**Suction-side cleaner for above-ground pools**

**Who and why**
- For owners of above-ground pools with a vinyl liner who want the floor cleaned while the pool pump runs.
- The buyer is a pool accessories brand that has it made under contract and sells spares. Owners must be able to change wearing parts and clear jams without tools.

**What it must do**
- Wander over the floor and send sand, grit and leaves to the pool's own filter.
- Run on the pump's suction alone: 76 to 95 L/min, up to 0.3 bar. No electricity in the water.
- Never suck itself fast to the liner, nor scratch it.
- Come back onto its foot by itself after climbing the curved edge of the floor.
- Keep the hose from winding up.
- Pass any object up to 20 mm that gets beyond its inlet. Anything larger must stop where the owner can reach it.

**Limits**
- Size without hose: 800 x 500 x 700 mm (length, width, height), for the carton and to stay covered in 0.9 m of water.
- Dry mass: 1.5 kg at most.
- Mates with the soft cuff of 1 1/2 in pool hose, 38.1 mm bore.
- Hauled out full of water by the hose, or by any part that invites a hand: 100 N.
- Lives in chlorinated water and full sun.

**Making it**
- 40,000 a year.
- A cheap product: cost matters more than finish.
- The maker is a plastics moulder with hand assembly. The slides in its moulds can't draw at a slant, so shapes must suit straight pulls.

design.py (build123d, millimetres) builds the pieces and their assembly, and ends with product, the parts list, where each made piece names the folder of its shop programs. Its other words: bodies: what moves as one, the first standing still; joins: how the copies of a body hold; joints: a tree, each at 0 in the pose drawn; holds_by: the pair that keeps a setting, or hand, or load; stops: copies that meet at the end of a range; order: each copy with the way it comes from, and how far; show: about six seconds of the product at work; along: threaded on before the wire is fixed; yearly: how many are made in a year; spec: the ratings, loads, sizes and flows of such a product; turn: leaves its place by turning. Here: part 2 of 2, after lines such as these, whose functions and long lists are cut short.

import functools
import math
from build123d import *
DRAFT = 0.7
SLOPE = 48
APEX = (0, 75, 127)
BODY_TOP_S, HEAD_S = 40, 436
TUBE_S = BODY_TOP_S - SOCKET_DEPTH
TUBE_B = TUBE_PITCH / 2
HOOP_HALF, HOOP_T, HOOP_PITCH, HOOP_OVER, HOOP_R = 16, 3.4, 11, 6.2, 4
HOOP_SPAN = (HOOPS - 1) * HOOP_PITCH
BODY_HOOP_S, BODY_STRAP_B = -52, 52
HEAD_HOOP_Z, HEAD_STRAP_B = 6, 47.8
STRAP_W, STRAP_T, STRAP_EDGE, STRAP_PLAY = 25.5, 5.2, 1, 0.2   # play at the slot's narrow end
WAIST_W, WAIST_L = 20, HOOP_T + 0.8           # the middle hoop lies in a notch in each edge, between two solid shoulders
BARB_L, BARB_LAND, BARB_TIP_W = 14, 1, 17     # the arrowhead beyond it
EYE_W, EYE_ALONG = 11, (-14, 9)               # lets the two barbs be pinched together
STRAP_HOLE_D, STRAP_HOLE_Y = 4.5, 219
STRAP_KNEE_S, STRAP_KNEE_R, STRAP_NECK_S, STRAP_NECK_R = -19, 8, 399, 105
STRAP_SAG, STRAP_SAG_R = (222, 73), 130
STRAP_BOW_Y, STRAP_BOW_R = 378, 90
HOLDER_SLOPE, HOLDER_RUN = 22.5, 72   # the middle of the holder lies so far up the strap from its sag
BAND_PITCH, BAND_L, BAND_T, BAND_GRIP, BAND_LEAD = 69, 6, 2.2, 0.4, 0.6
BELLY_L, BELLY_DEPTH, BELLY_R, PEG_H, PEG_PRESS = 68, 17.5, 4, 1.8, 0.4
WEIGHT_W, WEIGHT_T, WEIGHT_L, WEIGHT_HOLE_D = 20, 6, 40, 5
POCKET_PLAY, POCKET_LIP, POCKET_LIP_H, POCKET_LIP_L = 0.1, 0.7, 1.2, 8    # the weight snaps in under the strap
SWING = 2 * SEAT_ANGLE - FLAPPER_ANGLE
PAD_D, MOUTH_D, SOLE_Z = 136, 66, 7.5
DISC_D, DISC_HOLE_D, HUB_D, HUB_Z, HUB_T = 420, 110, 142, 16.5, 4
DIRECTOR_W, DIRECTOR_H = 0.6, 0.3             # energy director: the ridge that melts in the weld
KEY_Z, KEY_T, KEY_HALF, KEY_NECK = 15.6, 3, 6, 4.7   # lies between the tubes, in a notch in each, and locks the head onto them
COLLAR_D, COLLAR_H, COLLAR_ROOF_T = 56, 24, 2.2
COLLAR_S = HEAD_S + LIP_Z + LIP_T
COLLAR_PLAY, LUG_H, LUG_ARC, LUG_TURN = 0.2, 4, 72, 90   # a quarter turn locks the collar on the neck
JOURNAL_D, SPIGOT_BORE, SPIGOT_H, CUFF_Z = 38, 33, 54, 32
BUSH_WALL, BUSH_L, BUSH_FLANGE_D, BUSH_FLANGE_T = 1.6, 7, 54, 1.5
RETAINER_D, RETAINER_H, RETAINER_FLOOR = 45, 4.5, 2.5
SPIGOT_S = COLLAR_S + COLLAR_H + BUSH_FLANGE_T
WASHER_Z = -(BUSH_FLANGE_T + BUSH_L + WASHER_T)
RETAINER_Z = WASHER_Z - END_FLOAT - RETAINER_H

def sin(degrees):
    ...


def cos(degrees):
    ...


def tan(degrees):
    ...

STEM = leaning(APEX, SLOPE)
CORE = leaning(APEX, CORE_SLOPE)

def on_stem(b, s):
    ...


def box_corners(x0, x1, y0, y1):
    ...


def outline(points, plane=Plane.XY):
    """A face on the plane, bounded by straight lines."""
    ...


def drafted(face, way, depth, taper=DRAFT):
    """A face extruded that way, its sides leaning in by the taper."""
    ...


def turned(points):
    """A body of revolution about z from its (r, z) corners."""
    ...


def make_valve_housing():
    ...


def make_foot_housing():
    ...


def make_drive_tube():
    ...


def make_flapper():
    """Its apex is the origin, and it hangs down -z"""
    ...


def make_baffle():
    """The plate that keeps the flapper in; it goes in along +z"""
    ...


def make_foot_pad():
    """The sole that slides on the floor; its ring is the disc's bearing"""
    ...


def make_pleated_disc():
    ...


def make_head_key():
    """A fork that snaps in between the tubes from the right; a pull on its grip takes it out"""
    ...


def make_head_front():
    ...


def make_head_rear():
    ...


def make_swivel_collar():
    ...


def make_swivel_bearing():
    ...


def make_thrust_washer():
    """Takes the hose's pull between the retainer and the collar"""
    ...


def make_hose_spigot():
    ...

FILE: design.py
def make_spigot_retainer():
    """A cup over the spigot's inner end. The horn, on its back, melts the ridge until the floor meets the whole end face, which sets the end float"""
    r, bore, seat = RETAINER_D / 2, SPIGOT_BORE / 2 + 0.2, JOURNAL_D / 2 - 0.05
    weld, half = (bore + seat - 0.4) / 2, DIRECTOR_W / 2
    director = [(weld + half, RETAINER_FLOOR), (weld + half / 3, RETAINER_FLOOR + DIRECTOR_H), (weld - half / 3, RETAINER_FLOOR + DIRECTOR_H), (weld - half, RETAINER_FLOOR)]
    with BuildPart() as ring:
        add(turned([(bore - 0.05, 0), (r, 0), (r - 0.1, RETAINER_H), (seat + 0.45, RETAINER_H), (seat + 0.05, RETAINER_H - 0.4), (seat, RETAINER_FLOOR), *director, (bore, RETAINER_FLOOR)]))
    return ring.part


# ---------------------------------------------------------------- strap

HOLDER_AT = Vector(0, *STRAP_SAG) + Vector(0, cos(HOLDER_SLOPE), sin(HOLDER_SLOPE)) * HOLDER_RUN
STRAP_LOW_S = BODY_HOOP_S + HOOP_PITCH - HOOP_T / 2
STRAP_HIGH_S = HEAD_S + HEAD_HOOP_Z + HOOP_PITCH + HOOP_T / 2
# Each end of the strap: x across it, y along it from the far face of the middle hoop
TAILS = [Plane(origin=on_stem(b, s), x_dir=(-way, 0, 0), z_dir=STEM.y_dir) for b, s, way in ((BODY_STRAP_B, STRAP_LOW_S, -1), (HEAD_STRAP_B, STRAP_HIGH_S, 1))]


def strap_corners():
    """(y, z) of each corner of the strap's middle line, as it is bowed between its brackets."""
    side = lambda b, s: Vector(on_stem(b, s).Y, on_stem(b, s).Z)
    bow = Vector(STRAP_BOW_Y, STRAP_SAG[1] + (STRAP_BOW_Y - STRAP_SAG[0]) * tan(HOLDER_SLOPE))
    return [side(BODY_STRAP_B, STRAP_LOW_S - BARB_L), side(BODY_STRAP_B, STRAP_KNEE_S), Vector(STRAP_SAG), bow, side(HEAD_STRAP_B, STRAP_NECK_S), side(HEAD_STRAP_B, STRAP_HIGH_S + BARB_L)]


def strap_section(x, thinner):
    """The strap seen from the side at x, each face so much further in."""
    corners, bends = strap_corners(), (0, STRAP_KNEE_R, STRAP_SAG_R, STRAP_BOW_R, STRAP_NECK_R, 0)
    ways = [(b - a).normalized() for a, b in zip(corners, corners[1:])]
    turns = list(zip([ways[0], *ways], [*ways, ways[-1]]))
    with BuildSketch(Plane.YZ.offset(x)) as sketch:
        with BuildLine():
            ends = []
            for out in (STRAP_T / 2 - thinner, thinner - STRAP_T / 2):
                points, radii = [], []
                for at, radius, (a, b) in zip(corners, bends, turns):
                    mean = (a + b).normalized()
                    points.append(at + Vector(-mean.Y, mean.X) * (out / mean.dot(a)))
                    radii.append(radius - out * math.copysign(1, a.cross(b).Z))
                points[0], points[-1] = points[0] + ways[0] * thinner, points[-1] - ways[-1] * thinner
                FilletPolyline(points, radius=radii[1:-1])
                ends.append((points[0], points[-1]))
            Line(ends[0][0], ends[1][0])
            Line(ends[0][1], ends[1][1])
        make_face()
    return sketch.sketch


@functools.cache
def strap_half():
    half = STRAP_W / 2
    lean = half * tan(DRAFT)
    with BuildPart() as side:
        loft([strap_section(0, 0), strap_section(half - STRAP_EDGE, lean), strap_section(half, lean + STRAP_EDGE)], ruled=True)
    return side.part


def strap_hole(length=2 * STRAP_T):
    with BuildPart() as pin:
        with Locations((0, STRAP_HOLE_Y, STRAP_SAG[1])):
            Cone(STRAP_HOLE_D / 2 + length * tan(0.6), STRAP_HOLE_D / 2 - length * tan(0.6), 2 * length)
    return pin.part


def strap_eye(tail, reach=20):
    """The slot between the barbs of one end, cored upright: from below at the lower end, from above at the upper"""
    way = math.copysign(1, tail.y_dir.Z)
    middle = tail.from_local_coords((0, sum(EYE_ALONG) / 2, 0))
    with BuildSketch(Plane.XY.offset(middle.Z - way * 15)) as eye:
        with Locations((0, middle.Y)):
            RectangleRounded(EYE_W - 0.3, (EYE_ALONG[1] - EYE_ALONG[0]) * cos(SLOPE), 2)
    return drafted(eye.sketch, (0, 0, way), 15 + reach, -0.6)


@functools.cache
def strap_outside():
    """The strap before its hole and eyes are cored. No part of its ends is wider or thicker than the rest, so the weight's holder slides over them."""
    edge, waist, tip = STRAP_W / 2, WAIST_W / 2, BARB_TIP_W / 2
    with BuildPart() as trim:
        notch = [(edge + 1, 0.05 - WAIST_L), (waist, 0.1 - WAIST_L), (waist, -0.05), (edge + 1, 0)]
        point = [(edge + 1, BARB_LAND), (edge, BARB_LAND), (waist - 0.1, HOOP_PITCH - HOOP_T), (tip, BARB_L), (tip, BARB_L + 1), (edge + 1, BARB_L + 1)]
        for corners in (notch, point):
            extrude(outline(corners), STRAP_T, both=True)
        mirror(about=Plane.YZ)
    with BuildPart() as strap:
        add([strap_half(), strap_half().mirror(Plane.YZ)])
        add([tail * trim.part for tail in TAILS], mode=Mode.SUBTRACT)
    return strap.part


def make_bumper_strap():
    with BuildPart() as strap:
        add(strap_outside())
        add([strap_hole(), *map(strap_eye, TAILS)], mode=Mode.SUBTRACT)
    return strap.part


HOLDER = Plane(origin=HOLDER_AT, x_dir=(1, 0, 0), z_dir=(0, -sin(HOLDER_SLOPE), cos(HOLDER_SLOPE)))
BELLY_Z = -STRAP_T / 2 - PEG_H + PEG_PRESS
WEIGHT_Z = BELLY_Z - POCKET_LIP_H - WEIGHT_T / 2


def make_strap_weight():
    with BuildPart() as weight:
        with BuildSketch(Plane.XZ):
            Rectangle(WEIGHT_W, WEIGHT_T)
        extrude(amount=WEIGHT_L / 2, both=True)
        Hole(WEIGHT_HOLE_D / 2)
    return weight.part


def band_opening(way, past=0.0):
    """Where the strap runs through one of the holder's bands, with a lead-in at the outer end."""
    outer = (BAND_PITCH + BAND_L) / 2
    with BuildPart() as opening:
        for y, grow in ((outer - BAND_L - 0.5, 0), (outer - 2 * BAND_LEAD, 0), (outer, BAND_LEAD), (outer + 0.5 + past, BAND_LEAD)):
            with BuildSketch(Plane.XZ.offset(-way * y)):
                RectangleRounded(STRAP_W - BAND_GRIP + 2 * grow, STRAP_T - BAND_GRIP + 2 * grow, 1 + grow)
        loft(ruled=True)
    return opening.part


def weight_pocket():
    """The weight's pocket, open toward the strap, with a lip over each long edge"""
    half, floor, lip = WEIGHT_W / 2 + POCKET_PLAY, WEIGHT_Z - WEIGHT_T / 2, WEIGHT_Z + WEIGHT_T / 2
    section = [(half + 1, lip), (WEIGHT_W / 2 - POCKET_LIP, lip), (WEIGHT_W / 2 - POCKET_LIP, lip + 0.4), (half + 0.3, BELLY_Z), (half + 1, BELLY_Z)]
    with BuildPart() as lips:
        extrude(outline(section, Plane.XZ), POCKET_LIP_L / 2, both=True)
        mirror(about=Plane.YZ)
    with BuildPart() as pocket:
        plan = box_corners(-half, half, -WEIGHT_L / 2 - POCKET_PLAY, WEIGHT_L / 2 + POCKET_PLAY)
        add(drafted(outline(plan, Plane.XY.offset(floor)), (0, 0, 1), BELLY_Z - floor, -DRAFT))
        add(lips.part, mode=Mode.SUBTRACT)
    return pocket.part


@functools.cache
def holder_outside():
    half, top = STRAP_W / 2 + BAND_T, STRAP_T / 2 + BAND_T
    with BuildPart() as holder:
        with BuildSketch(Plane.YZ):
            with BuildLine():
                ThreePointArc((-BELLY_L / 2, BELLY_Z - 1), (0, -BELLY_DEPTH), (BELLY_L / 2, BELLY_Z - 1))
                Polyline((BELLY_L / 2, BELLY_Z - 1), (BELLY_L / 2, BELLY_Z), (-BELLY_L / 2, BELLY_Z), (-BELLY_L / 2, BELLY_Z - 1))
            make_face()
        extrude(amount=half, both=True)
        with BuildPart(mode=Mode.PRIVATE) as rounded:
            with BuildSketch(Plane.XZ):
                add(outline([(-half + 0.5, BELLY_Z + 6), (-half + 1, -BELLY_DEPTH - 0.2), (half - 1, -BELLY_DEPTH - 0.2), (half - 0.5, BELLY_Z + 6)]))
                fillet(vertices().group_by(Axis.Y)[0], BELLY_R)
            sag = BELLY_DEPTH + BELLY_Z - 1
            revolve(axis=Axis((0, 0, (BELLY_L ** 2 / 4 + sag ** 2) / (2 * sag) - BELLY_DEPTH), (1, 0, 0)))
        add(rounded.part, mode=Mode.INTERSECT)
        with BuildPart(mode=Mode.PRIVATE) as band:
            with BuildSketch(Plane.XY.offset(BELLY_Z)) as seat:
                RectangleRounded(2 * half, BAND_L, 1.5)
            add(drafted(seat.sketch, (0, 0, 1), top - BELLY_Z, 1))
            add(drafted(seat.sketch, (0, 0, -1), BAND_T + 0.8, 1))
            fillet(faces().sort_by(Axis.Z)[0].edges() + faces().sort_by(Axis.Z)[-1].edges(), 1.2)
        with GridLocations(0, BAND_PITCH, 1, 2):
            add(band.part)
        add(weight_pocket(), mode=Mode.SUBTRACT)
        # The peg rises from the pocket's floor through the weight, and presses the strap against the bands
        post, peg, floor = WEIGHT_HOLE_D / 2 - POCKET_PLAY, STRAP_HOLE_D / 2 - 0.2, WEIGHT_Z - WEIGHT_T / 2
        add(turned([(0, floor), (post, floor), (peg, BELLY_Z), (peg - 0.4, BELLY_Z + PEG_H), (0, BELLY_Z + PEG_H)]))
    return holder.part


def make_weight_holder():
    with BuildPart() as holder:
        add(holder_outside())
        add([band_opening(1), band_opening(-1)], mode=Mode.SUBTRACT)
    return holder.part


if __name__ == "__main__":
    stem, tube = STEM.location, make_drive_tube()
    assembly = Compound(children=[
        make_pleated_disc(),  # Pleated disc-1
        make_foot_housing(),  # Foot housing-1
        make_valve_housing(),  # Valve housing-1
        make_foot_pad(),  # Foot pad-1
        stem * Rot(X=SWING / 2) * make_flapper(),  # Flapper-1
        CORE.location * make_baffle(),  # Baffle-1
        *[stem * Pos(0, b, TUBE_S) * Rot(Z=180 if b > 0 else 0) * tube for b in (-TUBE_B, TUBE_B)],  # Drive tube
        stem * Pos(0, 0, HEAD_S) * Rot(Z=180) * make_head_front(),  # Head front shell-1
        stem * Pos(0, 0, HEAD_S) * make_head_rear(),  # Head rear shell-1
        stem * Pos(0, 0, HEAD_S + KEY_Z) * make_head_key(),  # Head key-1
        stem * Pos(0, 0, COLLAR_S) * make_swivel_collar(),  # Swivel collar-1
        stem * Pos(0, 0, COLLAR_S + COLLAR_H) * make_swivel_bearing(),  # Swivel bearing-1
        stem * Pos(0, 0, SPIGOT_S + WASHER_Z) * make_thrust_washer(),  # Thrust washer-1
        stem * Pos(0, 0, SPIGOT_S) * make_hose_spigot(),  # Hose spigot-1
        stem * Pos(0, 0, SPIGOT_S + RETAINER_Z) * make_spigot_retainer(),  # Spigot retainer-1
        make_bumper_strap(),  # Bumper strap-1
        HOLDER.location * make_weight_holder(),  # Weight holder-1
        HOLDER.location * Pos(0, 0, WEIGHT_Z) * make_strap_weight(),  # Strap weight-1
    ])

WHITE, TEAL, AQUA = "#eceef0 plastic", "#5cb0cc plastic", "#5fb2bd plastic"
UP_STEM, DOWN_STEM, DOWN_CORE = list(STEM.z_dir), list(-STEM.z_dir), list(-CORE.z_dir)

# No electrics: the only supply is the pool pump's suction at the hose spigot, 76 to 95 L/min, which holds the disc down with some 20 to 35 N.
# Flooded it weighs 190 g, and with tubes barely denser than water it comes back onto its disc from lying on its strap.
# Each beat of the flapper stops 0.4 kg of water at about 1.8 m/s, and the cleaner hops a few millimetres; the regulator at the skimmer sets the pace.
product = {
    "name": "Suction-side pool cleaner",
    "yearly": 40000,
    # Polyurethane: 80 Shore A for the disc, 90 for the pad and the holder, 95 for the strap, 55 Shore D for the flapper
    "pieces": {
        "Pleated disc": {"folder": "pleated_disc", "material": "TPU", "finish": "#6fb3c8 plastic"},
        "Foot housing": {"folder": "foot_housing", "material": "ASA", "finish": WHITE},
        "Valve housing": {"folder": "valve_housing", "material": "ASA", "finish": WHITE},
        "Foot pad": {"folder": "foot_pad", "material": "TPU", "finish": TEAL},
        "Flapper": {"folder": "flapper", "material": "TPU", "finish": TEAL},
        "Baffle": {"folder": "baffle", "material": "acetal (POM)", "finish": WHITE},
        "Drive tube": {"folder": "drive_tube", "material": "ASA", "finish": TEAL},
        "Head front shell": {"folder": "head_front_shell", "material": "ASA", "finish": WHITE},
        "Head rear shell": {"folder": "head_rear_shell", "material": "ASA", "finish": WHITE},
        "Head key": {"folder": "head_key", "material": "acetal (POM)", "finish": TEAL},
        "Swivel collar": {"folder": "swivel_collar", "material": "ASA", "finish": WHITE},
        "Swivel bearing": {"folder": "swivel_bearing", "material": "acetal (POM)", "finish": "#d8d4cc plastic"},
        "Thrust washer": {"folder": "thrust_washer", "material": "acetal (POM)", "finish": "#d8d4cc plastic"},
        "Hose spigot": {"folder": "hose_spigot", "material": "ASA", "finish": WHITE},
        "Spigot retainer": {"folder": "spigot_retainer", "material": "ASA", "finish": WHITE},
        "Bumper strap": {"folder": "bumper_strap", "material": "TPU", "finish": AQUA},
        "Weight holder": {"folder": "weight_holder", "material": "TPU", "finish": AQUA},
        "Strap weight": {"folder": "strap_weight", "material": "stainless steel 316", "finish": "stainless steel"},
    },
    "bodies": {
        "disc": ["Pleated disc-1"],
        "cleaner": ["Foot housing-1", "Valve housing-1", "Foot pad-1", "Baffle-1", "Drive tube-1", "Drive tube-2", "Head front shell-1", "Head rear shell-1", "Head key-1", "Swivel collar-1", "Swivel bearing-1",
                    "Thrust washer-1", "Bumper strap-1", "Weight holder-1", "Strap weight-1"],
        "flapper": ["Flapper-1"],
        "spigot": ["Hose spigot-1", "Spigot retainer-1"],
    },
    "joins": [
        # Housings and tubes are solvent-cemented, ASA to ASA; the head and the retainer are welded ultrasonically
        ["Valve housing-1", "Foot housing-1", "glue"],
        ["Foot pad-1", "Foot housing-1", "snap"],
        ["Baffle-1", "Foot housing-1", "snap"],
        *[[tube, "Valve housing-1", "glue"] for tube in ("Drive tube-1", "Drive tube-2")],
        # The key snaps in behind the head's sockets and lies in the tubes' notches, which locks the head on; it comes out by hand to clear the U-bend
        *[["Head key-1", shell, "snap"] for shell in ("Head front shell-1", "Head rear shell-1")],
        ["Head front shell-1", "Head rear shell-1", "weld"],
        # A bayonet: each lug is turned under one shell's ledge, and over its detent
        ["Swivel collar-1", "Head front shell-1", "snap"],
        ["Swivel collar-1", "Head rear shell-1", "snap"],
        ["Swivel bearing-1", "Swivel collar-1", "press"],
        ["Spigot retainer-1", "Hose spigot-1", "weld"],
        ["Bumper strap-1", "Valve housing-1", "snap"],
        ["Bumper strap-1", "Head rear shell-1", "snap"],
        ["Weight holder-1", "Bumper strap-1", "press"],
        ["Strap weight-1", "Weight holder-1", "snap"],
    ],
    "joints": [
        {"name": "turn", "type": "hinge", "on": "disc", "moves": "cleaner", "at": [0, 0, HUB_Z + HUB_T / 2], "axis": [0, 0, 1]},
        # It has no pin: its nose rocks loose in the groove, and the water throws it from seat to seat
        {"name": "flapper", "type": "hinge", "on": "cleaner", "moves": "flapper", "at": list(APEX), "axis": [-1, 0, 0], "range": [0, SWING], "holds_by": "load"},
        {"name": "swivel", "type": "hinge", "on": "cleaner", "moves": "spigot", "at": list(on_stem(0, SPIGOT_S - BUSH_L / 2)), "axis": UP_STEM},
    ],
    "stops": [{"joint": "flapper", "at": at, "between": ["Flapper-1", "Valve housing-1"]} for at in (0, SWING)],
    "order": [
        {"put": ["Foot housing-1"]},
        {"put": ["Valve housing-1"], "from": UP_STEM, "travel": 20},
        {"put": ["Drive tube-1", "Drive tube-2"], "from": UP_STEM, "travel": 30},
        {"group": "swivel", "steps": [
            {"put": ["Swivel collar-1"]},
            {"put": ["Swivel bearing-1"], "from": UP_STEM, "travel": 15},
            {"put": ["Hose spigot-1"], "from": UP_STEM, "travel": 25},
            {"put": ["Thrust washer-1"], "from": DOWN_STEM, "travel": 20},
            {"put": ["Spigot retainer-1"], "from": DOWN_STEM, "travel": 20}]},
        {"group": "head", "steps": [
            {"put": ["Head rear shell-1"]},
            {"put": ["Head front shell-1"], "from": list(-STEM.y_dir), "travel": 20}]},
        {"group": "weight", "steps": [{"put": ["Weight holder-1"]}, {"put": ["Strap weight-1"], "from": list(HOLDER.z_dir), "travel": 20}]},
        # The holder slides on over the loose strap's upper end; the lower end snaps into the body, and the head takes the tubes and the upper end in one move
        {"group": "strap", "steps": [{"put": ["Bumper strap-1"]}, {"put": ["@weight"], "along": "Bumper strap-1"}]},
        {"put": ["@strap"], "from": UP_STEM, "travel": 35},
        {"put": ["@head"], "from": UP_STEM, "travel": 40},
        {"put": ["Head key-1"], "from": [1, 0, 0], "travel": 45},
        {"put": ["@swivel"], "from": UP_STEM, "travel": 20, "turn": {"at": list(APEX), "axis": UP_STEM, "angle": LUG_TURN}},
        {"put": ["Flapper-1"], "from": DOWN_CORE, "travel": 140},
        {"put": ["Baffle-1"], "from": DOWN_CORE, "travel": 100},
        {"put": ["Pleated disc-1"], "from": [0, 0, -1], "travel": 25},
        {"put": ["Foot pad-1"], "from": [0, 0, -1], "travel": 30},
    ],
    "show": [{"move": {"flapper": SWING * (k % 2), "turn": turn, "swivel": -3 * turn}, "seconds": 0.25, "steady": True}
             for k in range(1, 25) for turn in [round(100 * sin(15 * k))]],
    "spec": {
        "grams": 1300,
        # Tugged off the floor and hauled out flooded, by the hose or by the strap, whose pull the two brackets share;
        # the foot doesn't take that pull, since some 10 N at the head tip the cleaner off the floor
        "loads": [{"on": "Hose spigot-1", "newtons": 100, "way": UP_STEM, "at": list(on_stem(0, SPIGOT_S + CUFF_Z))},
                  *[{"on": copy, "newtons": 50, "way": list(STEM.y_dir), "at": list(on_stem(b + HOOP_OVER - 1, s))}
                    for copy, b, s in (("Valve housing-1", BODY_STRAP_B, BODY_HOOP_S + HOOP_SPAN), ("Head rear shell-1", HEAD_STRAP_B, HEAD_S + HEAD_HOOP_Z))],
                  # The strap's tension under that pull, which its barbs put on the middle hoops
                  *[{"on": copy, "newtons": 86, "way": list(-tail.y_dir), "at": list(tail.from_local_coords((WAIST_W / 2 + 1.5, 0, 0)))}
                    for copy, tail in zip(("Valve housing-1", "Head rear shell-1"), TAILS)]],
        # The 0.3 bar is suction, and water also comes in by the relief windows
        "flows": [{"of": "water", "bar": 0.3, "in": [0, 0, SOLE_Z + 1], "out": list(on_stem(0, SPIGOT_S + SPIGOT_H - 3)), "bore": 20}],
    },
}
